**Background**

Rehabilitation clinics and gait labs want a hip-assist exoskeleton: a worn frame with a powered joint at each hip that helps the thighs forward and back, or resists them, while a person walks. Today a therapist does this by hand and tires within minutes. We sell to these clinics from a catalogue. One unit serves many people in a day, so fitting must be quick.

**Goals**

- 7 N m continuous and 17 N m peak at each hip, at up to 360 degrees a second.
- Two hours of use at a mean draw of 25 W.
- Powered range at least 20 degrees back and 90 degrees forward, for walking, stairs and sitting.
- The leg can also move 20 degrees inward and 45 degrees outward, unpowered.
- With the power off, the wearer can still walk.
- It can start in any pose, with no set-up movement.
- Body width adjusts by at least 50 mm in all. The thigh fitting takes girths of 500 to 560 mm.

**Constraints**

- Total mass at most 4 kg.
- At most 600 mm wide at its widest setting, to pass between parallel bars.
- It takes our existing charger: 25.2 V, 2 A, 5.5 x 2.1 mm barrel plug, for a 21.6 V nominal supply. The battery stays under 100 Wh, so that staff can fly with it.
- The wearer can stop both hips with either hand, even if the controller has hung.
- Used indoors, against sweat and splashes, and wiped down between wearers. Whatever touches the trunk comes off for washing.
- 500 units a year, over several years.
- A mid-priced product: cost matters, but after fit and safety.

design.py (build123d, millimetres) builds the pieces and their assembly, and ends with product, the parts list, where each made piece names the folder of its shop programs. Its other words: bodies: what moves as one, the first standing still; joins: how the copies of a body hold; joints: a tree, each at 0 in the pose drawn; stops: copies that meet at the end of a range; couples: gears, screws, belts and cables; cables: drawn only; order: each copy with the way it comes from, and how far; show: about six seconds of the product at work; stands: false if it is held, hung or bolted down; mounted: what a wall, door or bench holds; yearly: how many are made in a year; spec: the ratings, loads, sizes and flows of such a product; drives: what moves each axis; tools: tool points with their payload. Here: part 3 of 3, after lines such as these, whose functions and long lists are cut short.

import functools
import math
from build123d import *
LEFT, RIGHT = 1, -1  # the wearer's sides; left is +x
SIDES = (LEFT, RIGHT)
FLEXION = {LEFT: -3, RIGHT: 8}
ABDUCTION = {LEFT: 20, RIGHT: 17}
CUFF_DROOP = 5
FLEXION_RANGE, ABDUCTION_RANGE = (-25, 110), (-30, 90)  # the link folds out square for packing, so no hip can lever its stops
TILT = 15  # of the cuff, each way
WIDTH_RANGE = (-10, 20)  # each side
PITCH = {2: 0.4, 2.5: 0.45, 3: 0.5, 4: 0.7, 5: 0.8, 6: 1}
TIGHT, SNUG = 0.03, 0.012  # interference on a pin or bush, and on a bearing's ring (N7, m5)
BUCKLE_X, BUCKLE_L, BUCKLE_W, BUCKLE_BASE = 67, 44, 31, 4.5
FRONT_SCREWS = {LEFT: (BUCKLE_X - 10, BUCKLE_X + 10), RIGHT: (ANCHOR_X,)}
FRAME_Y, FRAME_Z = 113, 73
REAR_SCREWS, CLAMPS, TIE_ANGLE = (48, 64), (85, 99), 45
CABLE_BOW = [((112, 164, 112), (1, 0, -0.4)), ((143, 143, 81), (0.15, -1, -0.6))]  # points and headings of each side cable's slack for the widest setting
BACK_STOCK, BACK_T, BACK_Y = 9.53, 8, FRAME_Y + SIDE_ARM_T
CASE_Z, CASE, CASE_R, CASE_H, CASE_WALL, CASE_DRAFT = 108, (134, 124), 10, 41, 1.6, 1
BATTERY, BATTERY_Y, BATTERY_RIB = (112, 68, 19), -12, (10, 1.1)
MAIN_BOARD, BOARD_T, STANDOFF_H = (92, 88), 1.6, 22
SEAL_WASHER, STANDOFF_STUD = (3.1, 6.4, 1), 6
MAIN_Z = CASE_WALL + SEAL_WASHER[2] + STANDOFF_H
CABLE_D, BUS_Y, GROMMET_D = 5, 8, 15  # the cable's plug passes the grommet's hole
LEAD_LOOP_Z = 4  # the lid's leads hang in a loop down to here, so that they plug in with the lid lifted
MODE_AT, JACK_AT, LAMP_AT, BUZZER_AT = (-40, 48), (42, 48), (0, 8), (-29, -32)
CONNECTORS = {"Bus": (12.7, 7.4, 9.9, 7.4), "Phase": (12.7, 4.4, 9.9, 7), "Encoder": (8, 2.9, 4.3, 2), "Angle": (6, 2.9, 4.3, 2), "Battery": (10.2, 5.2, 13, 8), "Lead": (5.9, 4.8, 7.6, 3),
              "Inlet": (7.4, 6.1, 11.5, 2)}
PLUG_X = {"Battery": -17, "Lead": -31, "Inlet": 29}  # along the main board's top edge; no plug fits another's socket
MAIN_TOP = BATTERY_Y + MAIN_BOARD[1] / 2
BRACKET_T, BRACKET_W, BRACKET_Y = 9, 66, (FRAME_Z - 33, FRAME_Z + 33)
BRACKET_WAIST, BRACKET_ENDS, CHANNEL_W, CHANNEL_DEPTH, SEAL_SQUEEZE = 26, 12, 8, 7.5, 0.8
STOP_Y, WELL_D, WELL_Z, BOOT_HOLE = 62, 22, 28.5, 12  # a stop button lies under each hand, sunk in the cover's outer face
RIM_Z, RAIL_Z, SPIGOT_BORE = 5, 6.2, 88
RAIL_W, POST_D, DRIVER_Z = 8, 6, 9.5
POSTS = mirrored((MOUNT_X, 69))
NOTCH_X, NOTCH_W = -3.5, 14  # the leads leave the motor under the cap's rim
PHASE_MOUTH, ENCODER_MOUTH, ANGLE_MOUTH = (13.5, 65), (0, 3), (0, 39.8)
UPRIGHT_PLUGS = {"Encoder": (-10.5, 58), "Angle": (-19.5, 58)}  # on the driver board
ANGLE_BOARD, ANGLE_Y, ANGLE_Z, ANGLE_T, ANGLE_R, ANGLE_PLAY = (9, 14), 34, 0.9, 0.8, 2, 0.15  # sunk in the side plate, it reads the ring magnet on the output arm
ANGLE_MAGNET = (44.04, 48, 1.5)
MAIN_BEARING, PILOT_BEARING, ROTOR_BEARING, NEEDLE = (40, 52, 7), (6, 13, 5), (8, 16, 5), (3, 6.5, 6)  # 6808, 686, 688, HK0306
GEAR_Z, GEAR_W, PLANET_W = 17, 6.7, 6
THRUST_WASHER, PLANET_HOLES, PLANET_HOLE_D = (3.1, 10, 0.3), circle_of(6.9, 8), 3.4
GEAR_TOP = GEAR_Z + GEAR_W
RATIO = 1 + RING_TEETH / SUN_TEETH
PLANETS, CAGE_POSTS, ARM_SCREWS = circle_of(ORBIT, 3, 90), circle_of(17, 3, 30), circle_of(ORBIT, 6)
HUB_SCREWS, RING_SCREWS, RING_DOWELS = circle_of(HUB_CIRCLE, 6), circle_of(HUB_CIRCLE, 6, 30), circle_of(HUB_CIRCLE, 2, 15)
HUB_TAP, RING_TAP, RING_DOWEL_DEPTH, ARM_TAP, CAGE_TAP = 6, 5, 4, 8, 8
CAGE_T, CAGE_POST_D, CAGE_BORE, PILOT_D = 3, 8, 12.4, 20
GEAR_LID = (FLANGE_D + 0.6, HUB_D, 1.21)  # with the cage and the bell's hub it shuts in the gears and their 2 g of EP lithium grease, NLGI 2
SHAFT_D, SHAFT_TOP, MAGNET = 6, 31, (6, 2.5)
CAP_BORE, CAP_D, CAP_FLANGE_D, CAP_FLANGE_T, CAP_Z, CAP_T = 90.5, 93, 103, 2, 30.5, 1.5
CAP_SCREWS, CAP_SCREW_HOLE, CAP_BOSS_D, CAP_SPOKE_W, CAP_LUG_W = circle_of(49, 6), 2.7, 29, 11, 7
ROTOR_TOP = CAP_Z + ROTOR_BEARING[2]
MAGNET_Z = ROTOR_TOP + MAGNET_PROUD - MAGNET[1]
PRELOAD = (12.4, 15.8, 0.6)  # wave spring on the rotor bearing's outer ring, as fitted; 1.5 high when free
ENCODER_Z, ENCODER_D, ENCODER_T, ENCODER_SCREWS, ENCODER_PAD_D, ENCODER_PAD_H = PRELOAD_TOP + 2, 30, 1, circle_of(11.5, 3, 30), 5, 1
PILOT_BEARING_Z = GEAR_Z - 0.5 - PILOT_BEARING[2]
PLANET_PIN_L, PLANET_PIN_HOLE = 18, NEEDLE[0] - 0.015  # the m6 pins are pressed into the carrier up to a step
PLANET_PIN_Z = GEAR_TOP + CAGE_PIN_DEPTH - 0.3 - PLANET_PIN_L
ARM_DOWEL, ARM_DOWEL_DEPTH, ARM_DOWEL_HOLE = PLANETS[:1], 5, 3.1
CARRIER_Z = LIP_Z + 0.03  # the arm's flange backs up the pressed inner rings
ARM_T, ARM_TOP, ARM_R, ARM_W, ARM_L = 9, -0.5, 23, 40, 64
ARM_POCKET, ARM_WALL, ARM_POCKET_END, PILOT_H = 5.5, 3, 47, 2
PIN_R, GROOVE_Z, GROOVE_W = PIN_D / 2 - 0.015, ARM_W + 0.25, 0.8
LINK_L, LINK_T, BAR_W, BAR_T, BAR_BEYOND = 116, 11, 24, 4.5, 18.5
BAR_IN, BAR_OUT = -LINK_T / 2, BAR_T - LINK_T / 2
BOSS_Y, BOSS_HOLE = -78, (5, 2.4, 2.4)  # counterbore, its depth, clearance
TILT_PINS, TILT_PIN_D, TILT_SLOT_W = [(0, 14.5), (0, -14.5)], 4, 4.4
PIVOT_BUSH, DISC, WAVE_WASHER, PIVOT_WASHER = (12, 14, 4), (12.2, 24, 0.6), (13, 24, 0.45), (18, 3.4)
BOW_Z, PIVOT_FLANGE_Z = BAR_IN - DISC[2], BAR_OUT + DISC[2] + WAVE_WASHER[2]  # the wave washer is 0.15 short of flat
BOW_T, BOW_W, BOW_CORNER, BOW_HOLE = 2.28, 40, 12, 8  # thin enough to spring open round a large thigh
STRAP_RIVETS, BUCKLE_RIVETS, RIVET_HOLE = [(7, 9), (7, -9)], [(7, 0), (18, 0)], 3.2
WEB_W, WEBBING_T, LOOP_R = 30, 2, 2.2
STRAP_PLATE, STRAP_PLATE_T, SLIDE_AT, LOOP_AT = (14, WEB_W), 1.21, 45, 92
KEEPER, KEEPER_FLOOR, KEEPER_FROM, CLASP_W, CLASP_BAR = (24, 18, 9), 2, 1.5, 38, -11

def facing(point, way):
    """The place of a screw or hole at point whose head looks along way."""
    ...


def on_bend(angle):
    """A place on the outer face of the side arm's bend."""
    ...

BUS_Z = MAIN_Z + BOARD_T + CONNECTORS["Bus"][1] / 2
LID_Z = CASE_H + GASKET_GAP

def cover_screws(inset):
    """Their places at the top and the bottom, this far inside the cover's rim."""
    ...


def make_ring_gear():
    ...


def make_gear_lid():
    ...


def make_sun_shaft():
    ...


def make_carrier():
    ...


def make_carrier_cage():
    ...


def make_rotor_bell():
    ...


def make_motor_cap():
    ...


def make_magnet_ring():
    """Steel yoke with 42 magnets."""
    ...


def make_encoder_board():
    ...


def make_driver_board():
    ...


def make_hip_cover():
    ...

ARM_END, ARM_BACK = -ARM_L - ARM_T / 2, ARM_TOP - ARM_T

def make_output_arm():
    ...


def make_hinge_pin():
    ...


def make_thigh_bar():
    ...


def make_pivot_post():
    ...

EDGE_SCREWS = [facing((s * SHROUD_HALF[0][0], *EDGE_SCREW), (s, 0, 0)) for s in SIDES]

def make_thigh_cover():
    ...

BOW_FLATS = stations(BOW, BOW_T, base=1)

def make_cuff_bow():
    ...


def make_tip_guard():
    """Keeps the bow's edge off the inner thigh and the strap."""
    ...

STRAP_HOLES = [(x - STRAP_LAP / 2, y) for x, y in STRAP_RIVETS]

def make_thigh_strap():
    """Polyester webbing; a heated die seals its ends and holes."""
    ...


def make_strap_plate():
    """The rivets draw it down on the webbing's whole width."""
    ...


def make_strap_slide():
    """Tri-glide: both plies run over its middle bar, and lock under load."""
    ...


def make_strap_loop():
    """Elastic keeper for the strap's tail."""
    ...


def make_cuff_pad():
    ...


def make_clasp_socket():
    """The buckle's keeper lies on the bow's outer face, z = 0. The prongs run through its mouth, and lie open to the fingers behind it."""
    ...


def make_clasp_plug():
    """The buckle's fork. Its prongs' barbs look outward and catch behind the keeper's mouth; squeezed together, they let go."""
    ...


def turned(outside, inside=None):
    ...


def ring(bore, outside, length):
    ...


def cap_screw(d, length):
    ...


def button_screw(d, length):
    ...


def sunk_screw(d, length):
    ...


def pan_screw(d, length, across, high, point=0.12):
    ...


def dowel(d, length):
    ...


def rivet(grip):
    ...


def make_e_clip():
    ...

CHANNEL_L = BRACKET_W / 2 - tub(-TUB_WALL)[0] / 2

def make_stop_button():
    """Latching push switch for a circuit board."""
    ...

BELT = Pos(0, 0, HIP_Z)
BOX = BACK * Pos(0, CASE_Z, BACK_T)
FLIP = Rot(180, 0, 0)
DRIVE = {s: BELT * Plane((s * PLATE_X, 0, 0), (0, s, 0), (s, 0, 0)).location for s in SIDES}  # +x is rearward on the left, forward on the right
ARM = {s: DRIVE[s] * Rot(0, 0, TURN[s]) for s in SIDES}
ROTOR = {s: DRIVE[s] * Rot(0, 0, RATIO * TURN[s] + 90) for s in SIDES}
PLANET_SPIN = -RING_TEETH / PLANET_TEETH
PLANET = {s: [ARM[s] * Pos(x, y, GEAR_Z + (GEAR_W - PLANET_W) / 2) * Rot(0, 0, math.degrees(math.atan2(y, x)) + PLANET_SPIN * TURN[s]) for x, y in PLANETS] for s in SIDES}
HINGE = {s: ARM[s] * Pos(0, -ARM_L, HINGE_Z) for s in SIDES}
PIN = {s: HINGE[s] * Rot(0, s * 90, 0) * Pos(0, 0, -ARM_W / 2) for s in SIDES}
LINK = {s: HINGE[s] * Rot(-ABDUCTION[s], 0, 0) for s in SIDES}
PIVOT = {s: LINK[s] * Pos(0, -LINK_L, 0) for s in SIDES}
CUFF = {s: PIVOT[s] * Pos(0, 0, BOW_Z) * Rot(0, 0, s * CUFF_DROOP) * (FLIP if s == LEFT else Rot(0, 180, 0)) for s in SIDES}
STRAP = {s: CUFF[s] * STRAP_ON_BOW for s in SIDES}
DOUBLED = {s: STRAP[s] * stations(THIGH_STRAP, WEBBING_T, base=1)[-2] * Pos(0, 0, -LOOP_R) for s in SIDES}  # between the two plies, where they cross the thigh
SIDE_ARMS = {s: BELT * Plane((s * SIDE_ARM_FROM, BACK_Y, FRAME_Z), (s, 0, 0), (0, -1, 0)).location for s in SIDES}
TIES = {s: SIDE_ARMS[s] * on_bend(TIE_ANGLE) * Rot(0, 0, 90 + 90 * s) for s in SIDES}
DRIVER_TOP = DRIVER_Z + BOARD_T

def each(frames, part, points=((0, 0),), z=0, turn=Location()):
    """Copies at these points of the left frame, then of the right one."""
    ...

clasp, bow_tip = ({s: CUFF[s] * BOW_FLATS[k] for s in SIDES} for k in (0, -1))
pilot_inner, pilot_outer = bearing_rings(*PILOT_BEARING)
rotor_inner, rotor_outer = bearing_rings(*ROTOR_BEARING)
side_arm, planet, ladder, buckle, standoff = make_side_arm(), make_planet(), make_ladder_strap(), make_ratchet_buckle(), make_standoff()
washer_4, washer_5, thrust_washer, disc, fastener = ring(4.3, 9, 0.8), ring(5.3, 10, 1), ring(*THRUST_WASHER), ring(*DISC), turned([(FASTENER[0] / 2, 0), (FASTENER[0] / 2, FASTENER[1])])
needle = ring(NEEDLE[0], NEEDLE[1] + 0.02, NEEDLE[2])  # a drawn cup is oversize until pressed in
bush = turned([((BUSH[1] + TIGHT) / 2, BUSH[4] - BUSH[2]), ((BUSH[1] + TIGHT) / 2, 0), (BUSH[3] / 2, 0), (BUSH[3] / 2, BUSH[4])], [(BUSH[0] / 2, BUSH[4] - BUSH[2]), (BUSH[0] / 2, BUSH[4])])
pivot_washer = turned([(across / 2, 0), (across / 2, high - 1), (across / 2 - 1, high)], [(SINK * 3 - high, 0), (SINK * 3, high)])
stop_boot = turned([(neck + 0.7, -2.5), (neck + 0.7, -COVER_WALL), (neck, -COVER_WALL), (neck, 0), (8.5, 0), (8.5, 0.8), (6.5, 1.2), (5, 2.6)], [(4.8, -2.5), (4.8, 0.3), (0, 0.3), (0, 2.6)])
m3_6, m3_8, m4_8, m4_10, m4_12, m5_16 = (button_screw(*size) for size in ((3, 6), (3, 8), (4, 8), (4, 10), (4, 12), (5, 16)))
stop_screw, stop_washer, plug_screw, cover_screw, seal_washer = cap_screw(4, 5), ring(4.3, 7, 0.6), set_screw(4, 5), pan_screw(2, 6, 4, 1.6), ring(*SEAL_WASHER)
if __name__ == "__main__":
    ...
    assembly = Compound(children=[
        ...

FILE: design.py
        *each(DRIVE, make_ring_gear()),  # Ring gear
        *each(DRIVE, dowel(2, 12), RING_DOWELS, GEAR_Z - RING_DOWEL_DEPTH),  # Ring dowel
        *each(DRIVE, make_gear_lid(), z=GEAR_TOP),  # Gear lid
        *each(DRIVE, cap_screw(2, 12), RING_SCREWS, GEAR_TOP + GEAR_LID[2]),  # Ring screw
        *each(ARM, make_carrier()),  # Carrier
        *each(ARM, dowel(NEEDLE[0], PLANET_PIN_L), PLANETS, PLANET_PIN_Z),  # Planet pin
        *each(ARM, dowel(NEEDLE[0], 8), ARM_DOWEL, CARRIER_Z + ARM_DOWEL_DEPTH - 8),  # Arm dowel
        *[ARM[s] * Pos(x, y, z) * thrust_washer for s in SIDES for z in (GEAR_Z, GEAR_TOP - THRUST_WASHER[2]) for x, y in PLANETS],  # Thrust washer
        *[place * planet for s in SIDES for place in PLANET[s]],  # Planet
        *[place * needle for s in SIDES for place in PLANET[s]],  # Needle bearing
        *each(ARM, make_carrier_cage()),  # Carrier cage
        *each(ARM, sunk_screw(3, 16), CAGE_POSTS, GEAR_TOP + CAGE_T),  # Cage screw
        *each(ARM, pilot_outer, z=PILOT_BEARING_Z),  # Pilot bearing outer ring
        *each(ROTOR, pilot_inner, z=PILOT_BEARING_Z),  # Pilot bearing inner ring
        *each(ROTOR, make_sun_shaft()),  # Sun shaft
        *each(ROTOR, make_rotor_bell()),  # Rotor bell
        *each(ROTOR, make_magnet_ring()),  # Magnet ring
        *each(ROTOR, turned([(MAGNET[0] / 2, 0), (MAGNET[0] / 2, MAGNET[1])]), z=MAGNET_Z),  # Encoder magnet
        *each(ROTOR, rotor_inner, z=CAP_Z),  # Rotor bearing inner ring
        *each(DRIVE, rotor_outer, z=CAP_Z),  # Rotor bearing outer ring
        *each(DRIVE, ring(*PRELOAD), z=ROTOR_TOP),  # Preload washer
        *each(DRIVE, make_motor_cap()),  # Motor cap
        *each(DRIVE, cap_screw(2.5, 6), CAP_SCREWS, RIM_Z + CAP_FLANGE_T),  # Cap screw
        *each(DRIVE, make_encoder_board(), z=ENCODER_Z),  # Encoder board
        *each(DRIVE, pan_screw(2, 5, 4, 1.6), ENCODER_SCREWS, ENCODER_Z + ENCODER_T),  # Encoder screw
        *each(DRIVE, make_driver_board(), z=DRIVER_Z),  # Driver board
        *each(DRIVE, button_screw(2.5, 6), POSTS, DRIVER_TOP),  # Driver screw
        *each(DRIVE, make_stop_button(), [(0, STOP_Y)], DRIVER_TOP),  # Stop button
        *each(DRIVE, make_hip_cover()),  # Hip cover
        *each(DRIVE, stop_boot, [(0, STOP_Y)], WELL_Z),  # Stop boot
        *[DRIVE[s] * place * cover_screw for s in SIDES for place in cover_screws(0.13)],  # Cover screw

        *each(ARM, make_output_arm()),  # Output arm
        *each(ARM, ring(*ANGLE_MAGNET), z=ARM_TOP),  # Angle magnet
        *each(ARM, m4_12, ARM_SCREWS, ARM_BACK + ARM_POCKET, FLIP),  # Arm screw
        *each(PIN, make_hinge_pin()),  # Hinge pin
        *each(PIN, make_e_clip(), z=GROOVE_Z + 0.05),  # Hinge clip
        *each(LINK, make_thigh_bar()),  # Thigh bar
        *[LINK[s] * facing((way * BAR_W / 2, 0, 0), (way, 0, 0)) * bush for s in SIDES for way in SIDES],  # Hinge bush
        *each(LINK, make_thigh_cover()),  # Thigh cover
        *[LINK[s] * place * m3_8 for s in SIDES for place in EDGE_SCREWS],  # Edge screw
        *each(LINK, pan_screw(2.2, 6.5, 4.2, 1.8, 0.8), [(0, BOSS_Y)], BAR_IN + BOSS_HOLE[1], FLIP),  # Boss screw
        *each(PIVOT, dowel(TILT_PIN_D, 8), TILT_PINS, BOW_Z - BOW_T + 0.1),  # Tilt pin
        *each(PIVOT, ring(PIVOT_BUSH[0], PIVOT_BUSH[1] + TIGHT, PIVOT_BUSH[2]), z=(BAR_IN + BAR_OUT - PIVOT_BUSH[2]) / 2),  # Pivot bush
        *[PIVOT[s] * Pos(0, 0, z) * disc for s in SIDES for z in (BOW_Z, BAR_OUT)],  # Friction disc
        *each(PIVOT, ring(*WAVE_WASHER), z=BAR_OUT + DISC[2]),  # Wave washer
        *each(PIVOT, make_pivot_post()),  # Pivot post
        *each(CUFF, make_cuff_bow()),  # Cuff bow
        *each(CUFF, pivot_washer, z=BOW_T),  # Pivot washer
        *each(CUFF, sunk_screw(6, 14), z=BOW_T + PIVOT_WASHER[1]),  # Pivot screw
        *each(bow_tip, make_tip_guard()),  # Tip guard
        *each(CUFF, make_cuff_pad(), z=BOW_T),  # Cuff pad
        *each(clasp, make_clasp_socket()),  # Clasp socket
        *each(clasp, make_clasp_plug()),  # Clasp plug
        *each(clasp, rivet(BOW_T + KEEPER_FLOOR), BUCKLE_RIVETS, BOW_T),  # Clasp rivet
        *each(STRAP, make_thigh_strap()),  # Thigh strap
        *each(DOUBLED, make_strap_slide(), [(SLIDE_AT, 0)]),  # Strap slide
        *each(DOUBLED, make_strap_loop(), [(LOOP_AT, 0)]),  # Strap loop
        *each(STRAP, make_strap_plate(), [(STRAP_HOLES[0][0], 0)], -STRAP_PLATE_T),  # Strap plate
        *each(STRAP, rivet(BOW_T + WEBBING_T + STRAP_PLATE_T), STRAP_HOLES, WEBBING_T + BOW_T),  # Strap rivet
    ])


# The product

def made(material, finish):
    return {"material": material, "finish": finish}


def thread(male, d, start, end, pitch=None):
    return {"male": male, "d": d, "pitch": pitch or PITCH[d], "from": start, "to": end}


def unit(name, material, finish, grams, **more):
    return {"bought": name, "material": material, "finish": finish, "grams": grams, **more}


WHITE, WHITE_PAINT, BLACK, BRIGHT, DARK = "#f1f0ea plastic", "#f1f0ea paint", "#1b1c20 plastic", "aluminium", "#1d1e22 anodised aluminium"
AL_5052, AL_6061, AL_7075, GEAR_STEEL = "aluminium 5052-H32", "aluminium 6061-T6", "aluminium 7075-T6", "case-hardening steel 16MnCr5"
MADE = {
    "Back plate": made(AL_7075, DARK), "Side arm": made(AL_7075, DARK), "Lumbar pad": made("foam", "#15161a foam"), "Front panel": made("foam", "#15161a foam"),
    "Rear case": made("PC-ABS V0", WHITE), "Case lid": made("PC-ABS V0", WHITE), "Lid gasket": made("foam", "#303030 foam"), "Battery pad": made("foam", "#303030 foam"),
    "Main board": made("FR4", "green"), "Driver board": made("FR4", "green"), "Encoder board": made("FR4", "green"),
    "Left wing": made("PA6", WHITE), "Right wing": made("PA6", WHITE),
    **{f"{side} liner": {**made("foam", "#131a4e foam"), "inside": "#18237a foam"} for side in ("Left", "Right")},
    "Hip bracket": made(AL_6061, DARK), "Stop bar": made(AL_6061, DARK), "Side plate": made(AL_6061, BRIGHT), "Gear housing": made(AL_6061, BRIGHT), "Motor cap": made(AL_6061, DARK),
    "Ring gear": made("alloy steel 42CrMo4", "steel"), "Planet": made(GEAR_STEEL, "steel"), "Sun shaft": made(GEAR_STEEL, "steel"),
    "Carrier": made(AL_7075, BRIGHT), "Carrier cage": made(AL_7075, BRIGHT), "Rotor bell": made(AL_6061, BRIGHT), "Hip cover": made("PC-ABS", WHITE),
    "Output arm": made(AL_7075, BRIGHT), "Hinge pin": made("stainless steel 420", "blackened steel"), "Thigh bar": made(AL_6061, BRIGHT), "Thigh cover": made("PC-ABS", WHITE),
    "Cuff bow": made(AL_7075, WHITE_PAINT), "Thigh strap": made("fabric", "#15161a fabric"), "Cuff pad": made("foam", "#e6dfd0 foam"),
    "Gear lid": made(AL_5052, BRIGHT), "Angle board": made("FR4", "green"), "Pivot post": made(AL_7075, BRIGHT), "Tip guard": made("silicone", "#f1f0ea rubber"), "Strap plate": made(AL_5052, DARK),
}
MADE = {name: {"folder": name.lower().replace(" ", "_"), **piece} for name, piece in MADE.items()}
STANDARD = {  # screws in metal go in with medium threadlocker; cover, edge and lid screws and the standoffs, which pass PC-ABS, have a dry nylon patch instead; the width clamps stay dry
    "ISO7380 M2.5x6": ["Driver screw"], "ISO7380 M3x6": ["Main board screw"], "ISO7380 M3x8": ["Edge screw", "Lid screw"], "ISO7380 M4x8": ["Buckle screw", "Anchor screw"],
    "ISO7380 M4x10": ["Wing screw"], "ISO7380 M4x12": ["Arm screw"], "ISO7380 M4x22": ["Mount screw"], "ISO7380 M5x16": ["Clamp screw"], "ISO4026 M4x5": ["Plug screw"],
    "ISO4762 M2x12": ["Ring screw"], "ISO4762 M2.5x6": ["Cap screw"], "ISO4762 M4x5": ["Extension stop"], "ISO10642 M3x8": ["Housing screw"], "ISO10642 M3x16": ["Cage screw"], "ISO10642 M6x14": ["Pivot screw"],
    "ISO7045 M2x5": ["Encoder screw"], "ISO7045 M2x6": ["Cover screw"], "TAPPING 2.2x6.5": ["Boss screw"], "ISO2338 2x12": ["Ring dowel"], "ISO2338 3x8": ["Arm dowel"], "ISO2338 4x8": ["Tilt pin"],
    "ISO7089 M4": ["Wing washer", "Closure washer"], "ISO7089 M5": ["Clamp washer"], "DIN6799 4": ["Hinge clip"], "INSERT M3x4": ["Case insert"],
    f"RIVET 3x{BOW_T + KEEPER_FLOOR:g}": ["Clasp rivet"], f"RIVET 3x{BOW_T + WEBBING_T + STRAP_PLATE_T:g}": ["Strap rivet"],
    "BEARING 686": ["Pilot bearing inner ring", "Pilot bearing outer ring"], "BEARING 688": ["Rotor bearing inner ring", "Rotor bearing outer ring"],
}
MOTOR = "frameless brushless outrunner motor 82 x 10, 36 slots 42 poles, 24 V, 0.28 Nm/A, 0.9 Nm rated, 2.2 Nm peak"
CLASP = "side-release fork buckle with keeper, for 30 mm webbing"
PLUGS = {"Bus": ("Micro-Fit 3.0 connector 2 x 3, 8.5 A", 1.3), "Phase": ("Micro-Fit 3.0 connector 1 x 3, 8.5 A", 0.8), "Encoder": ("JST SH connector, 6 ways", 0.1), "Angle": ("JST SH connector, 4 ways", 0.1),
         "Battery": ("XT30 connector, 15 A", 1.2), "Lead": ("JST PH connector, 2 ways, 2 A", 0.2), "Inlet": ("JST XH connector, 2 ways, 3 A", 0.3)}
PANEL_PARTS = {"Mode button": ("sealed push button 7 mm, 36 V 0.5 A", BLACK, 2, 7, 0.75, 7), "Charging socket": ("sealed DC socket 5.5 x 2.1, 30 V 3 A", BLACK, 3, 8, 1, 8)}
BOUGHT = {
    **{piece: {"bought": size} for size, pieces in STANDARD.items() for piece in pieces},
    "Stop bar screw": {"bought": "ISO7380 M4x12", "finish": "zinc steel"},
    "Stator": unit(MOTOR, "copper", "copper", 135), "Magnet ring": unit(MOTOR, "steel", "steel", 65),
    "Output bearing inner ring": unit("sealed thin-section ball bearing 6808-2RS, 40 x 52 x 7", "steel", "steel", 15),
    "Output bearing outer ring": unit("sealed thin-section ball bearing 6808-2RS, 40 x 52 x 7", "steel", "steel", 18),
    "Needle bearing": unit("drawn-cup needle bearing HK0306, 3 x 6.5 x 6", "steel", "steel", 1),
    "Planet pin": unit(f"hardened and ground dowel pin ISO 8734 3 x {PLANET_PIN_L}", "steel", "steel", 1),
    "Thrust washer": unit("hardened steel thrust washer 3.1 x 10 x 0.3", "spring steel", "steel", 0.17),
    "Encoder magnet": unit("neodymium encoder magnet N45H, 6 x 2.5, magnetised across its diameter", "neodymium", "steel", 0.53),
    "Angle magnet": unit("bonded neodymium ring magnet 44 x 48 x 1.5, magnetised across its diameter, north pole marked", "neodymium", "blackened steel", 2.6),
    "Stop button": unit("latching two-pole push switch for circuit boards, 32 V 0.1 A", "plastic", BLACK, 1.2),
    "Stop boot": unit("snap-in silicone boot for a push switch, 12 mm hole, IP65", "silicone", "#c0281e rubber", 0.6),
    "Cover seal": unit("EPDM sponge cord 2 mm, joined to a ring", "rubber EPDM", "black rubber", 0.7),
    "Liner fastener": unit("pair of self-adhesive hook-and-loop coins, 18 mm", "fabric", "#15161a fabric", 0.2),
    "Lumbar tape": unit("pair of self-adhesive hook-and-loop strips, 12 x 70", "fabric", "#15161a fabric", 0.7),
    "Wave washer": unit("wave spring washer 13 x 24 x 0.3, 1.3 high when free, 60 N at 0.45", "spring steel", "steel", 0.8),
    "Pivot bush": unit("steel-backed PTFE plain bush 12 x 14 x 4", "steel", "steel", 1.2),
    "Pivot washer": unit("countersunk washer for M6, 18 x 3.4", "aluminium", BRIGHT, 1.5),
    "Hinge bush": unit("flanged steel-backed PTFE plain bush 5 x 7 x 5, flange 10 x 1", "steel", "steel", 0.9),
    "Preload washer": unit("bearing preload wave washer 12.4 x 15.8, 1.5 high when free, 20 N at 0.6", "spring steel", "steel", 0.1),
    "Mount sleeve": unit("knurled, flanged compression limiter for M4, 6 x 1.9, flange 9 x 0.8", "stainless steel", "steel", 0.5),
    **{f"{place} washer": unit("bonded sealing washer 3.1 x 6.4 x 1, steel with an NBR lip", "steel", "zinc steel", 0.15) for place in ("Floor", "Lid")},
    "Sound membrane": unit("self-adhesive waterproof acoustic vent membrane, 16 mm", "fabric", "#303030 fabric", 0.05),
    "Stop washer": unit("serrated safety washer for M4, 4.3 x 7 x 0.6", "steel", "blackened steel", 0.1),
    "Friction disc": unit("acetal thrust washer 12.2 x 24 x 0.6", "acetal (POM)", WHITE, 0.3),
    "Battery": unit("lithium-ion battery pack 6S1P 18650, 21.6 V 3 Ah 65 Wh, 15 A, with protection board and thermistor", "plastic", "#2458b3 plastic", 300),
    "Standoff": unit(f"hexagon spacer M3 x {STANDOFF_H}, male and female", "aluminium", BRIGHT, 1.5, threads=[thread(True, 3, [0, 0, 0], [0, 0, -STANDOFF_STUD]), thread(False, 3, [0, 0, STANDOFF_H], [0, 0, STANDOFF_H - 8])]),
    "Grommet": unit("split strain-relief grommet for 5 mm cable, 15 mm hole", "rubber", "black rubber", 1.9),
    "Cable seal": unit("split cable seal for 5 mm cable", "rubber", "black rubber", 1),
    "Cable tie": unit("nylon cable tie 2.5 mm", "PA6", BLACK, 0.3),
    "Light pipe": unit("light pipe for a 3 mm hole", "PC", "clear", 0.1),
    "Ladder strap": unit("toothed ladder strap 16 mm, round anchor with M4 brass insert", "PA6", BLACK, 12, threads=[thread(False, 4, [0, 0, 0], [0, 0, 5.5])]),
    "Ratchet buckle": unit("ratchet buckle for 16 mm ladder strap, two M4 steel nuts in its base", "PA6", BLACK, 14, threads=[thread(False, 4, [x - BUCKLE_X, 0, 0], [x - BUCKLE_X, 0, BUCKLE_BASE]) for x in FRONT_SCREWS[LEFT]]),
    "Clasp socket": unit(CLASP, "acetal (POM)", WHITE, 3), "Clasp plug": unit(CLASP, "acetal (POM)", BLACK, 4),
    "Strap slide": unit("tri-glide clip for 30 mm webbing", "acetal (POM)", BLACK, 3), "Strap loop": unit("elastic keeper loop for 30 mm webbing", "fabric", "#15161a fabric", 0.5),
    **{f"{kind} {half}": unit(name, "PA6", BLACK if kind in ("Bus", "Phase") else "#e8d9a0 plastic", grams) for kind, (name, grams) in PLUGS.items() for half in ("socket", "plug")},
    **{piece: unit(name, "plastic", finish, grams, threads=[thread(True, d, [0, 0, 0], [0, 0, -length], pitch)]) for piece, (name, finish, grams, d, pitch, length) in PANEL_PARTS.items()},
    **{f"{piece} nut": unit(f"panel nut M{d} x {pitch}", "brass", "steel", d / 8, threads=[thread(False, d, [0, 0, 0], [0, 0, 2], pitch)]) for piece, (_, _, _, d, pitch, _) in PANEL_PARTS.items()},
}
REAR, UP = [0, 1, 0], [0, 0, 1]
NAME = {LEFT: "left", RIGHT: "right"}

PER_SIDE = {"Clamp washer": 2, "Clamp screw": 2, "Wing washer": 2, "Wing screw": 2, "Liner fastener": 3, "Stop bar screw": 2, "Mount sleeve": 4, "Mount screw": 4, "Housing screw": 6, "Output bearing outer ring": 2,
            "Output bearing inner ring": 2, "Ring dowel": 2, "Ring screw": 6, "Planet pin": 3, "Thrust washer": 6, "Planet": 3, "Needle bearing": 3, "Cage screw": 3, "Cap screw": 6, "Encoder screw": 3,
            "Driver screw": 2, "Cover screw": 2, "Arm screw": 6, "Hinge bush": 2, "Edge screw": 2, "Tilt pin": 2, "Friction disc": 2, "Clasp rivet": 2, "Strap rivet": 2}


def of(side, *pieces):
    """The copies of these pieces on one side."""
    return [f"{piece}-{k + 1 + count * (side == RIGHT)}" for piece in pieces for count in [PER_SIDE.get(piece, 1)] for k in range(count)]


def numbered(piece, first, last=None):
    return [f"{piece}-{k}" for k in range(first, (last or first) + 1)]


def second(side, *pieces):
    """The second copy of these connectors on that side."""
    return [f"{piece}-{3 + (side == RIGHT)}" for piece in pieces]


def point(frame, x=0, y=0, z=0):
    return [round(v, 4) for v in (frame * Pos(x, y, z)).position]


def way(frame, x, y, z):
    return [round(v, 6) for v in ((frame * Pos(x, y, z)).position - frame.position).normalized()]


def shell(side):
    return [f"{NAME[side].title()} {piece}-1" for piece in ("wing", "liner")]


CLOSURE = {LEFT: numbered("Ratchet buckle", 1, 2), RIGHT: numbered("Ladder strap", 1, 2)}
CLOSURE_WASHERS = {LEFT: numbered("Closure washer", 1, 4), RIGHT: numbered("Closure washer", 5, 6)}
CLOSURE_SCREWS = {LEFT: numbered("Buckle screw", 1, 4), RIGHT: numbered("Anchor screw", 1, 2)}


def bodies(s):
    n = NAME[s]
    return {
        f"{n} hip": [*shell(s), *CLOSURE[s], *CLOSURE_WASHERS[s], *CLOSURE_SCREWS[s], *["Front panel-1"] * (s == RIGHT), *second(s, "Encoder socket", "Encoder plug", "Angle socket", "Angle plug"),
                     *of(s, "Side arm", "Clamp washer", "Clamp screw", "Cable tie", "Wing washer", "Wing screw", "Liner fastener", "Hip bracket", "Stop bar", "Stop bar screw", "Cable seal", "Mount sleeve",
                         "Mount screw", "Side plate", "Cover seal", "Angle board", "Plug screw", "Stop washer", "Extension stop", "Gear housing", "Housing screw", "Output bearing outer ring", "Stator",
                         "Ring gear", "Ring dowel", "Gear lid", "Ring screw", "Rotor bearing outer ring", "Preload washer", "Motor cap", "Cap screw", "Encoder board", "Encoder screw", "Driver board",
                         "Driver screw", "Stop button", "Hip cover", "Stop boot", "Cover screw", "Bus socket", "Bus plug", "Phase socket", "Phase plug", "Encoder socket", "Encoder plug", "Angle socket", "Angle plug")],
        f"{n} rotor": of(s, "Sun shaft", "Rotor bell", "Magnet ring", "Encoder magnet", "Rotor bearing inner ring", "Pilot bearing inner ring"),
        f"{n} arm": of(s, "Output arm", "Angle magnet", "Arm screw", "Arm dowel", "Carrier", "Planet pin", "Thrust washer", "Carrier cage", "Cage screw", "Pilot bearing outer ring", "Output bearing inner ring",
                       "Hinge pin", "Hinge clip"),
        **{f"{n} planet {k + 1}": list(pair) for k, pair in enumerate(zip(of(s, "Planet"), of(s, "Needle bearing")))},
        f"{n} thigh": of(s, "Thigh bar", "Hinge bush", "Thigh cover", "Edge screw", "Boss screw", "Tilt pin", "Pivot bush", "Friction disc", "Wave washer"),
        f"{n} cuff": of(s, "Cuff bow", "Pivot post", "Pivot washer", "Pivot screw", "Cuff pad", "Tip guard", "Clasp socket", "Clasp plug", "Clasp rivet", "Thigh strap", "Strap slide", "Strap loop", "Strap plate", "Strap rivet"),
    }


def joins(s):
    pairs = lambda many, one, how: [[copy, *of(s, one), how] for copy in of(s, many)]
    return [
        *([coin, piece, "glue"] for coin in of(s, "Liner fastener") for piece in shell(s)),  # the coins part, so the liner peels off for washing and bares the screws
        *([sleeve, shell(s)[0], "press"] for sleeve in of(s, "Mount sleeve")), *pairs("Cable tie", "Side arm", "tie"),
        *pairs("Output bearing outer ring", "Gear housing", "press"), *pairs("Output bearing inner ring", "Carrier", "press"), *pairs("Stator", "Gear housing", "glue"),
        *pairs("Ring dowel", "Gear housing", "glue"), *pairs("Planet pin", "Carrier", "press"), *pairs("Arm dowel", "Carrier", "press"),
        *([*pair, "press"] for pair in zip(of(s, "Needle bearing"), of(s, "Planet"))), *pairs("Pilot bearing outer ring", "Carrier", "press"), *pairs("Sun shaft", "Rotor bell", "press"),
        *pairs("Magnet ring", "Rotor bell", "glue"), *pairs("Encoder magnet", "Rotor bell", "glue"), *pairs("Rotor bearing inner ring", "Rotor bell", "press"),
        *pairs("Angle magnet", "Output arm", "glue"), *pairs("Angle board", "Side plate", "glue"), *pairs("Angle socket", "Angle board", "solder"), *pairs("Encoder socket", "Encoder board", "solder"),
        *([copy, *of(s, "Driver board"), "solder"] for copy in [*of(s, "Bus socket", "Phase socket", "Stop button"), *second(s, "Encoder socket", "Angle socket")]),
        *pairs("Stop boot", "Hip cover", "snap"), [*second(s, "Bus socket"), "Main board-1", "solder"], [*of(s, "Grommet"), "Rear case-1", "snap"],
        *pairs("Hinge bush", "Thigh bar", "press"), *pairs("Tilt pin", "Thigh bar", "press"), *pairs("Pivot bush", "Thigh bar", "press"),
        *pairs("Cuff pad", "Cuff bow", "glue"), *pairs("Tip guard", "Cuff bow", "glue"), *pairs("Clasp plug", "Clasp socket", "snap"),
        *pairs("Clasp rivet", "Cuff bow", "stake"), *pairs("Clasp rivet", "Clasp socket", "stake"), *pairs("Strap rivet", "Cuff bow", "stake"), *pairs("Strap rivet", "Strap plate", "stake"),
        *pairs("Strap slide", "Thigh strap", "clamp"), *pairs("Strap loop", "Thigh strap", "sew"),  # the loop is sewn to the tail only, and slides on the ply under it
    ]


def joints(s):
    n, outward = NAME[s], [s, 0, 0]
    return [
        {"name": f"{n} width", "type": "slide", "on": "back", "moves": f"{n} hip", "at": point(BELT, s * CLAMPS[0], BACK_Y, FRAME_Z), "axis": outward, "range": list(WIDTH_RANGE),
         "holds_by": [of(s, "Clamp washer")[0], "Back plate-1"]},  # set with a key, with the buckles' pawls lifted
        # The controller's range; the extension stop and the stop bar lie 5 degrees beyond it
        {"name": f"{n} flexion", "type": "hinge", "on": f"{n} hip", "moves": f"{n} arm", "at": point(DRIVE[s], z=8), "axis": [-1, 0, 0], "range": [a - FLEXION[s] for a in FLEXION_RANGE]},
        {"name": f"{n} rotor", "type": "hinge", "on": f"{n} hip", "moves": f"{n} rotor", "at": point(DRIVE[s], z=CAP_Z), "axis": [-1, 0, 0]},
        *({"name": f"{n} planet {k + 1}", "type": "hinge", "on": f"{n} arm", "moves": f"{n} planet {k + 1}", "at": point(place, z=PLANET_W / 2), "axis": [-1, 0, 0]} for k, place in enumerate(PLANET[s])),
        {"name": f"{n} abduction", "type": "hinge", "on": f"{n} arm", "moves": f"{n} thigh", "at": point(HINGE[s]), "axis": way(HINGE[s], -1, 0, 0),
         "range": [a - ABDUCTION[s] for a in ABDUCTION_RANGE], "holds_by": "hand"},  # it swings freely with the wearer's thigh
        {"name": f"{n} cuff tilt", "type": "hinge", "on": f"{n} thigh", "moves": f"{n} cuff", "at": point(PIVOT[s], z=BAR_IN), "axis": way(PIVOT[s], 0, 0, s), "range": [at - CUFF_DROOP for at in (-TILT, TILT)],
         "holds_by": of(s, "Wave washer", "Pivot post")},
    ]


def stops(s):
    n = NAME[s]
    return [*({"joint": f"{n} width", "at": at, "between": [screw, "Back plate-1"]} for at, screw in zip(WIDTH_RANGE, of(s, "Clamp screw"))),
            *({"joint": f"{n} abduction", "at": at - ABDUCTION[s], "between": of(s, "Thigh bar", "Output arm")} for at in ABDUCTION_RANGE),
            *({"joint": f"{n} cuff tilt", "at": at - CUFF_DROOP, "between": [*of(s, "Cuff bow"), of(s, "Tilt pin")[0]]} for at in (-TILT, TILT))]


def couples(s):
    n = NAME[s]
    return [{"follows": f"{n} rotor", "drive": f"{n} flexion", "ratio": RATIO, "between": [*of(s, "Sun shaft"), of(s, "Planet")[0]], "planet": True},
            *({"follows": f"{n} planet {k + 1}", "drive": f"{n} flexion", "ratio": PLANET_SPIN, "between": [planet, *of(s, "Ring gear")], "planet": True} for k, planet in enumerate(of(s, "Planet")))]


def put(copies, start=None, travel=30, **more):
    return {"put": copies, **({"from": start, "travel": travel} if start else {}), **more}


def steps(s):
    """One side, from the gear set out to the wing."""
    n, out, inner = NAME[s], [s, 0, 0], [-s, 0, 0]
    link_out, link_in, ahead, behind = way(LINK[s], 0, 0, 1), way(LINK[s], 0, 0, -1), way(LINK[s], -s, 0, 0), way(LINK[s], s, 0, 0)
    clasp, tail = CUFF[s] * BOW_FLATS[0], CUFF[s] * BOW_FLATS[-1]
    group = lambda name, *members: {"group": f"{n} {name}", "steps": list(members)}
    built = lambda name: [f"@{n} {name}"]
    one = lambda *pieces: of(s, *pieces)
    bearings = list(zip(one("Output bearing outer ring"), one("Output bearing inner ring")))
    ends, thrust, discs = (way(LINK[s], 1, 0, 0), way(LINK[s], -1, 0, 0)), one("Thrust washer"), one("Friction disc")
    return [
        *(group(f"planet {k + 1}", put([planet]), put([needle], out)) for k, (planet, needle) in enumerate(zip(one("Planet"), one("Needle bearing")))),
        group("carrier", put(one("Carrier")), put(one("Planet pin"), out), put(one("Pilot bearing outer ring", "Pilot bearing inner ring"), out), put(one("Arm dowel"), inner)),
        group("rotor", put(one("Rotor bell")), put(one("Sun shaft"), inner), put(one("Magnet ring"), inner), put(one("Rotor bearing inner ring", "Rotor bearing outer ring"), out), put(one("Encoder magnet"), out)),
        *(group(kind.lower(), put(one(f"{kind} board")), put(one(f"{kind} socket"), out), put(one(f"{kind} plug"), UP)) for kind in ("Encoder", "Angle")),
        group("driver", put(one("Driver board")), put(one("Bus socket"), inner), put([*one("Phase socket", "Stop button"), *second(s, "Encoder socket", "Angle socket")], out)),
        group("plate", put(one("Side plate")), put(built("angle"), out), put(one("Plug screw"), inner), put(one("Cover seal"), in_place="wound")),
        group("cover", put(one("Hip cover")), put(one("Stop boot"), out)),
        group("cuff", put(one("Cuff bow")), put(one("Tip guard"), way(tail, 0, 0, 1)), put(one("Clasp socket"), way(clasp, 0, 0, -1)), put(one("Clasp rivet"), way(clasp, 0, 0, 1)),
              put(one("Clasp plug"), way(clasp, -1, 0, 0)), put(one("Strap slide", "Strap loop"), UP), put(one("Strap plate"), way(tail, 0, 0, -1)), put(one("Thigh strap"), in_place="threaded"),
              put(one("Strap rivet"), way(tail, 0, 0, 1))),
        group("leg", put(one("Thigh bar")), *(put([bush], end) for bush, end in zip(one("Hinge bush"), ends)), put(one("Tilt pin", "Pivot bush"), link_in), put(one("Output arm"), way(ARM[s], 0, 1, 0)),
              put(one("Angle magnet"), out), put(one("Hinge pin"), ahead, 50), put(one("Hinge clip"), way(PIN[s], -1, 0, 0)), put(discs[1:], link_out), put(one("Wave washer"), link_out),
              put(one("Pivot post"), link_out), put(discs[:1], link_in), put(built("cuff"), link_in), put(one("Pivot washer"), link_in), put(one("Pivot screw"), link_in),
              put(one("Thigh cover"), link_out), *(put([screw], end) for screw, end in zip(one("Edge screw"), ends)), put(one("Boss screw"), link_in), put(one("Cuff pad"), link_in)),
        group("drive", put(one("Gear housing")), *(put(list(rings), inner) for rings in bearings[::-1]), put(one("Stator"), out), put(built("carrier"), out), put(one("Ring dowel"), out),
              put(one("Ring gear"), out), put(thrust[:3], out), *(put(built(f"planet {k}"), out) for k in (1, 2, 3)), put(thrust[3:], out), put(one("Carrier cage"), out), put(one("Cage screw"), out),
              put(one("Gear lid"), out), put(one("Ring screw"), out), put(built("plate"), inner), put(one("Housing screw"), inner),
              put(built("rotor"), out, 40), put(one("Preload washer"), out), put(one("Motor cap"), out, 40), put(one("Cap screw"), out, 40), put(built("encoder"), out), put(one("Encoder screw"), out),
              put(built("driver"), out, 40), put(one("Driver screw"), out), put(one("Phase plug"), path=[[0, 0, -7], [30 * s, 0, 0]]), put(second(s, "Encoder plug", "Angle plug"), out),
              put(built("cover"), out, 60), *(put([screw], [0, 0, up]) for screw, up in zip(one("Cover screw"), (1, -1))),
              put(one("Stop washer"), inner), put(one("Extension stop"), inner), put(built("leg"), inner), put(one("Arm screw"), inner), put(one("Bus plug"), inner)),
        group("bracket", put(one("Hip bracket")), put(one("Stop bar"), [0, -1, 0]), put(one("Stop bar screw"), [0, -1, 0]), put(one("Cable seal"), out)),
        group("wing", put(shell(s)[:1]), put(one("Mount sleeve"), inner), put(one("Liner fastener"), inner)),
        group("hip", put(one("Side arm")), put(built("wing"), inner, 60), put(one("Wing washer"), [0, -1, 0]), put(one("Wing screw"), [0, -1, 0]), put(built("bracket"), out), put(built("drive"), out, 60),
              put(one("Mount screw"), inner), put(one("Cable tie"), in_place="tied"), put(CLOSURE[s], [0, -1, 0]), put(CLOSURE_WASHERS[s], [0, 1, 0]), put(CLOSURE_SCREWS[s], [0, 1, 0]),
              put(shell(s)[1:], inner, 180), *[put(["Front panel-1"], [0, 1, 0])] * (s == RIGHT)),
    ]


ORDER = [
    *steps(LEFT), *steps(RIGHT),
    {"group": "controller", "steps": [put(["Main board-1"]), put([*numbered("Bus socket", 3, 4), *(f"{kind} socket-1" for kind in PLUG_X)], REAR), put(["Battery pad-1"], [0, -1, 0])]},
    {"group": "lid", "steps": [put(["Case lid-1"]), put([*(f"{piece}-1" for piece in PANEL_PARTS), "Light pipe-1"], REAR, 40), put([f"{piece} nut-1" for piece in PANEL_PARTS], [0, -1, 0]), put(["Lid gasket-1", "Sound membrane-1"], [0, -1, 0])]},
    {"group": "case", "steps": [put(["Rear case-1"]), put(numbered("Case insert", 1, 4), REAR), *(put(of(s, "Grommet"), [s, 0, 0]) for s in SIDES)]},
    put(["Back plate-1"]), put(["@case"], REAR), put(numbered("Floor washer", 1, 4), REAR, 50), put(numbered("Standoff", 1, 4), REAR, 50), put(["Battery-1"], REAR, 50), put(["@controller"], REAR), put(numbered("Main board screw", 1, 4), REAR),
    put([f"{kind} plug-1" for kind in PLUG_X], path=[[0, 0, 10], [0, 30, 0]]), *(put(second(s, "Bus plug"), path=[[7.3 * s, 0, 0], [0, 30, 0]]) for s in SIDES),
    put(["@lid"], REAR, 40), put(numbered("Lid washer", 1, 4), REAR), put(numbered("Lid screw", 1, 4), REAR), put(["Lumbar tape-1"], [0, -1, 0]), put(["Lumbar pad-1"], [0, -1, 0]),
    put(["@left hip"], [1, 0, 0], 120), put(["@right hip"], [-1, 0, 0], 200), put(numbered("Clamp washer", 1, 4), REAR), put(numbered("Clamp screw", 1, 4), REAR),
]


def cable(d, finish, *stretches):
    """stretches: a body, a frame, and points with their directions in it."""
    return {"d": d, "finish": finish, "through": [[body, point(frame, *at), way(frame, *heading)] for body, frame, *points in stretches for at, heading in points]}


def plug_wire(s, start, column, row, depth):
    """From the end of the jacket, it dives to the tub's floor and turns up into the back of the bus plug."""
    back = DRIVER_Z - sum(CONNECTORS["Bus"][2:])
    (x0, y0, z0), (x1, y1, z1) = start, (column + depth, FRAME_Z + 1.5 * row, back - depth)
    dive = 2 * math.atan2(z0 - z1, x0 - x1)
    return [((s * x0, y0, z0), (-s, 0, 0)), ((s * (x0 + x1) / 2, (y0 + y1) / 2, (z0 + z1) / 2), (-s * math.cos(dive), 0, -math.sin(dive))), ((s * x1, y1, z1), (-s, 0, 0)), ((s * column, y1, back), (0, 0, 1))]


def side_cables(s):
    hip, channel, jacket_end = f"{NAME[s]} hip", -CHANNEL_DEPTH / 2, BRACKET_W / 2 - CHANNEL_L - 1.5
    upright_back = DRIVER_TOP + sum(CONNECTORS["Encoder"][2:])
    phase_z, phase_y = DRIVER_TOP + CONNECTORS["Phase"][1] / 2, PHASE_MOUTH[1] - CONNECTORS["Phase"][3]
    encoder_z, angle_z = ENCODER_Z + ENCODER_T + CONNECTORS["Encoder"][1] / 2, ANGLE_Z + ANGLE_T + CONNECTORS["Angle"][1] / 2
    wires = [(3, 1, -1.3, 3.6, ("white", "blue")), (0, 1.5, 0, 5.4, ("red", "black")), (-3, 1, 1.3, 7, ("yellow", "green"))]  # column, diameter, place in the jacket, depth of the turn
    return [
        cable(CABLE_D, "black rubber", ("back", BOX, ((-s * (MAIN_BOARD[0] / 2 + CONNECTORS["Bus"][3]), BUS_Y, BUS_Z), (-s, 0, 0)), ((-s * 77, BUS_Y, BUS_Z), (-s, 0, 0))),
              (hip, BELT, *(((s * x, y, z), (s * u, v, w)) for (x, y, z), (u, v, w) in CABLE_BOW)),
              (hip, TIES[s], ((0, 0, CABLE_D / 2), (-s, 0, 0))),
              (hip, SIDE_ARMS[s] * on_bend(75) * Rot(0, 0, 90 + 90 * s), ((0, 0, CABLE_D), (-s, 0, 0))),
              (hip, DRIVE[s], *(((s * x, FRAME_Z, channel), (-s, 0, 0)) for x in (BRACKET_W / 2 + 3, jacket_end)))),
        *(cable(d, f"{colour} plastic", (hip, DRIVE[s], *plug_wire(s, (jacket_end, FRAME_Z + row * (0.6 + d / 4), channel - place), x, row, depth)))
          for x, d, place, depth, colours in wires for row, colour in zip((1, -1), colours)),
        *(cable(1.4, colour, (hip, DRIVE[s], ((x, math.sqrt(38 ** 2 - x ** 2), 4.3), (0, 1, 0)), ((x, 46.8, 3.4), (0, 1, 0)), ((x, 51.8, 8.6), (0, 0, 1)), ((x + 7, 49.5, 18 - 1.6 * k), (1, -0.1, 0)),
                              ((pin - 2, 51.5, phase_z + 1), (0.65, 0.7, -0.3)), ((pin, phase_y, phase_z), (0, 1, 0))))
          for k, colour in zip((-1, 0, 1), ("yellow plastic", "green plastic", "blue plastic")) for x, pin in [(NOTCH_X - 3 + 1.7 * k, PHASE_MOUTH[0] - 3 * k)]),
        cable(1.2, "grey plastic", (hip, DRIVE[s], ((0, ENCODER_MOUTH[1] + CONNECTORS["Encoder"][3], encoder_z), (0, 1, 0)), ((-2, 18, 40), (-0.2, 1, -0.15)), ((-12, 44.5, 33.6), (-0.25, 1, -0.3)),
                                    ((-12.5, 52, 26), (0.2, 0.7, -1)), ((*UPRIGHT_PLUGS["Encoder"], upright_back), (0, 0, -1)))),
        cable(1.2, "grey plastic", (hip, DRIVE[s], ((0, ANGLE_MOUTH[1] + CONNECTORS["Angle"][3], angle_z), (0, 1, 0)), ((0, 47, angle_z), (0, 1, 0)), ((-1, 52.3, 8.5), (-0.3, 0.1, 1)),
                                    ((-10, 53, 18), (-1, 0, 0.7)), ((-16.5, 55, 22), (-1, 0.7, 0)), ((*UPRIGHT_PLUGS["Angle"], upright_back), (0, 0, -1)))),
    ]


def case_cables():
    plug_back = lambda kind: (PLUG_X[kind], MAIN_TOP + CONNECTORS[kind][3], MAIN_Z + BOARD_T + CONNECTORS[kind][1] / 2)
    plug_x, top, plug_z = plug_back("Battery")
    cables = [cable(2.2, colour, ("back", BOX, ((plug_x + x, BATTERY_Y + BATTERY[1] / 2, 12), (0, 1, 0)), ((plug_x + x, top + 2, 12), (0, 1, 0)),
                                  ((plug_x + x, top + 11, (plug_z + 12) / 2), (0, 0, 1)), ((plug_x + x, top, plug_z), (0, -1, 0)))) for x, colour in ((-2.5, "red plastic"), (2.5, "black plastic"))]
    for kind, (x, y), depth in (("Lead", MODE_AT, 19), ("Inlet", JACK_AT, 13)):
        (plug_x, top, plug_z), z = plug_back(kind), LID_Z + CASE_WALL - depth
        for apart, colour in ((-1, "red plastic"), (1, "black plastic")):
            pin, lane = plug_x + apart, y + apart
            bend_z = LEAD_LOOP_Z + abs(pin - x) / 2
            cables.append(cable(1.2, colour, ("back", BOX, ((x, lane, z), (0, 0, -1)), ((x, lane, bend_z), (0, 0, -1)), (((x + pin) / 2, lane, LEAD_LOOP_Z), (pin - x, 0, 0)),
                                              ((pin, lane, bend_z), (0, 0, 1)), ((pin, top, plug_z), (0, -1, 0)))))
    return cables


def stride(left, right, seconds=0.6):
    """Both hips, in degrees of flexion from upright."""
    return {"move": {"left flexion": left - FLEXION[LEFT], "right flexion": right - FLEXION[RIGHT]}, "seconds": seconds}


RATED, PEAK = 7, 17  # N m at the hip: 0.9 and 2.2 at the motor, 8 to 1, 97% efficient
CUFF_MIDDLE = (0, 0, 72)

product = {
    "name": "Hip-assist exoskeleton",
    "yearly": 500,
    "pieces": {**MADE, **BOUGHT},
    "bodies": {"back": ["Back plate-1"], **bodies(LEFT), **bodies(RIGHT)},
    "joins": [["Lumbar tape-1", "Back plate-1", "glue"], ["Lumbar tape-1", "Lumbar pad-1", "glue"],  # the strips part, so the pad comes off for washing
               ["Front panel-1", "Right liner-1", "glue"], ["Battery pad-1", "Main board-1", "glue"], ["Lid gasket-1", "Case lid-1", "glue"],
              ["Light pipe-1", "Case lid-1", "glue"], ["Sound membrane-1", "Case lid-1", "glue"],
              *([copy, "Rear case-1", "press"] for copy in numbered("Case insert", 1, 4)),  # knurled, and melted in
              *([f"{kind} socket-1", "Main board-1", "solder"] for kind in PLUG_X), *joins(LEFT), *joins(RIGHT)],
    "joints": [*joints(LEFT), *joints(RIGHT)],
    "stops": [*stops(LEFT), *stops(RIGHT)],
    "couples": [*couples(LEFT), *couples(RIGHT)],
    "drives": [{"joint": f"{NAME[s]} flexion", "by": of(s, "Stator", "Magnet ring"), "rated": RATED, "peak": PEAK, "speed": 360, "brake": False} for s in SIDES],
    "tools": [{"on": of(s, "Cuff bow")[0], "at": point(CUFF[s], *CUFF_MIDDLE), "payload_kg": 3.4} for s in SIDES],  # no payload: the rated push on the thigh, less the link's weight
    # Rails: battery 21.6 V, 15 A fuse, through the main switch transistor to both drives, 7 A each at peak; 3.3 V on the main board; 12 V and 3.3 V on each driver board.
    # Motors: three leads each, 7.9 A peak, from the six transistors of their driver board. No brakes or fans. Braking charges the battery, or heats the windings when that is full.
    # Sensors: a six-way lead from each rotor's encoder, and a four-way lead from each angle board, which reads the output arm itself, so the hip's angle is known at switch-on in any pose.
    # Each side cable carries the switched battery pair, the CAN pair, the stop line and the strap that tells the driver its side. The bus has its 120 ohms at both drivers.
    # Stop buttons: one on each hip. One pole opens the stop line, which turns the main switch off for both drives; the other takes the 12 V off that drive's gates.
    # The main controller sees the drives' rail fall, and restarts only on the mode button. Charging socket: 25.2 V 2 A, through a fuse and a diode to the battery; a charger locks the drives out.
    # The inertial sensor is on the main board.
    "cables": [*side_cables(LEFT), *side_cables(RIGHT), *case_cables()],
    "order": ORDER,
    "show": [{"move": {f"{NAME[s]} abduction": 3 - ABDUCTION[s] for s in SIDES}, "seconds": 0.6}, stride(35, -18), stride(-18, 35), stride(35, -18), stride(-18, 35), stride(75, -5, 0.7), stride(-5, 75, 0.8),
             stride(90, 90, 0.9), stride(0, 0, 0.8),
             {"move": {**{f"{NAME[s]} {joint}": value for s in SIDES for joint, value in (("abduction", 0), ("cuff tilt", -16), ("width", 8))}}, "seconds": 0.7}],
    "stands": False,
    "mounted": ["Lumbar pad-1"],  # it is worn: this pad lies on the spine, level with the liners, and the wings close round the waist
    "spec": {"grams": 3000, "volts": 21.6, "watts": 25, "run_hours": 2,  # the mass is an estimate
             "loads": [{"joint": f"{NAME[s]} flexion", "newton_metres": PEAK} for s in SIDES]},
}
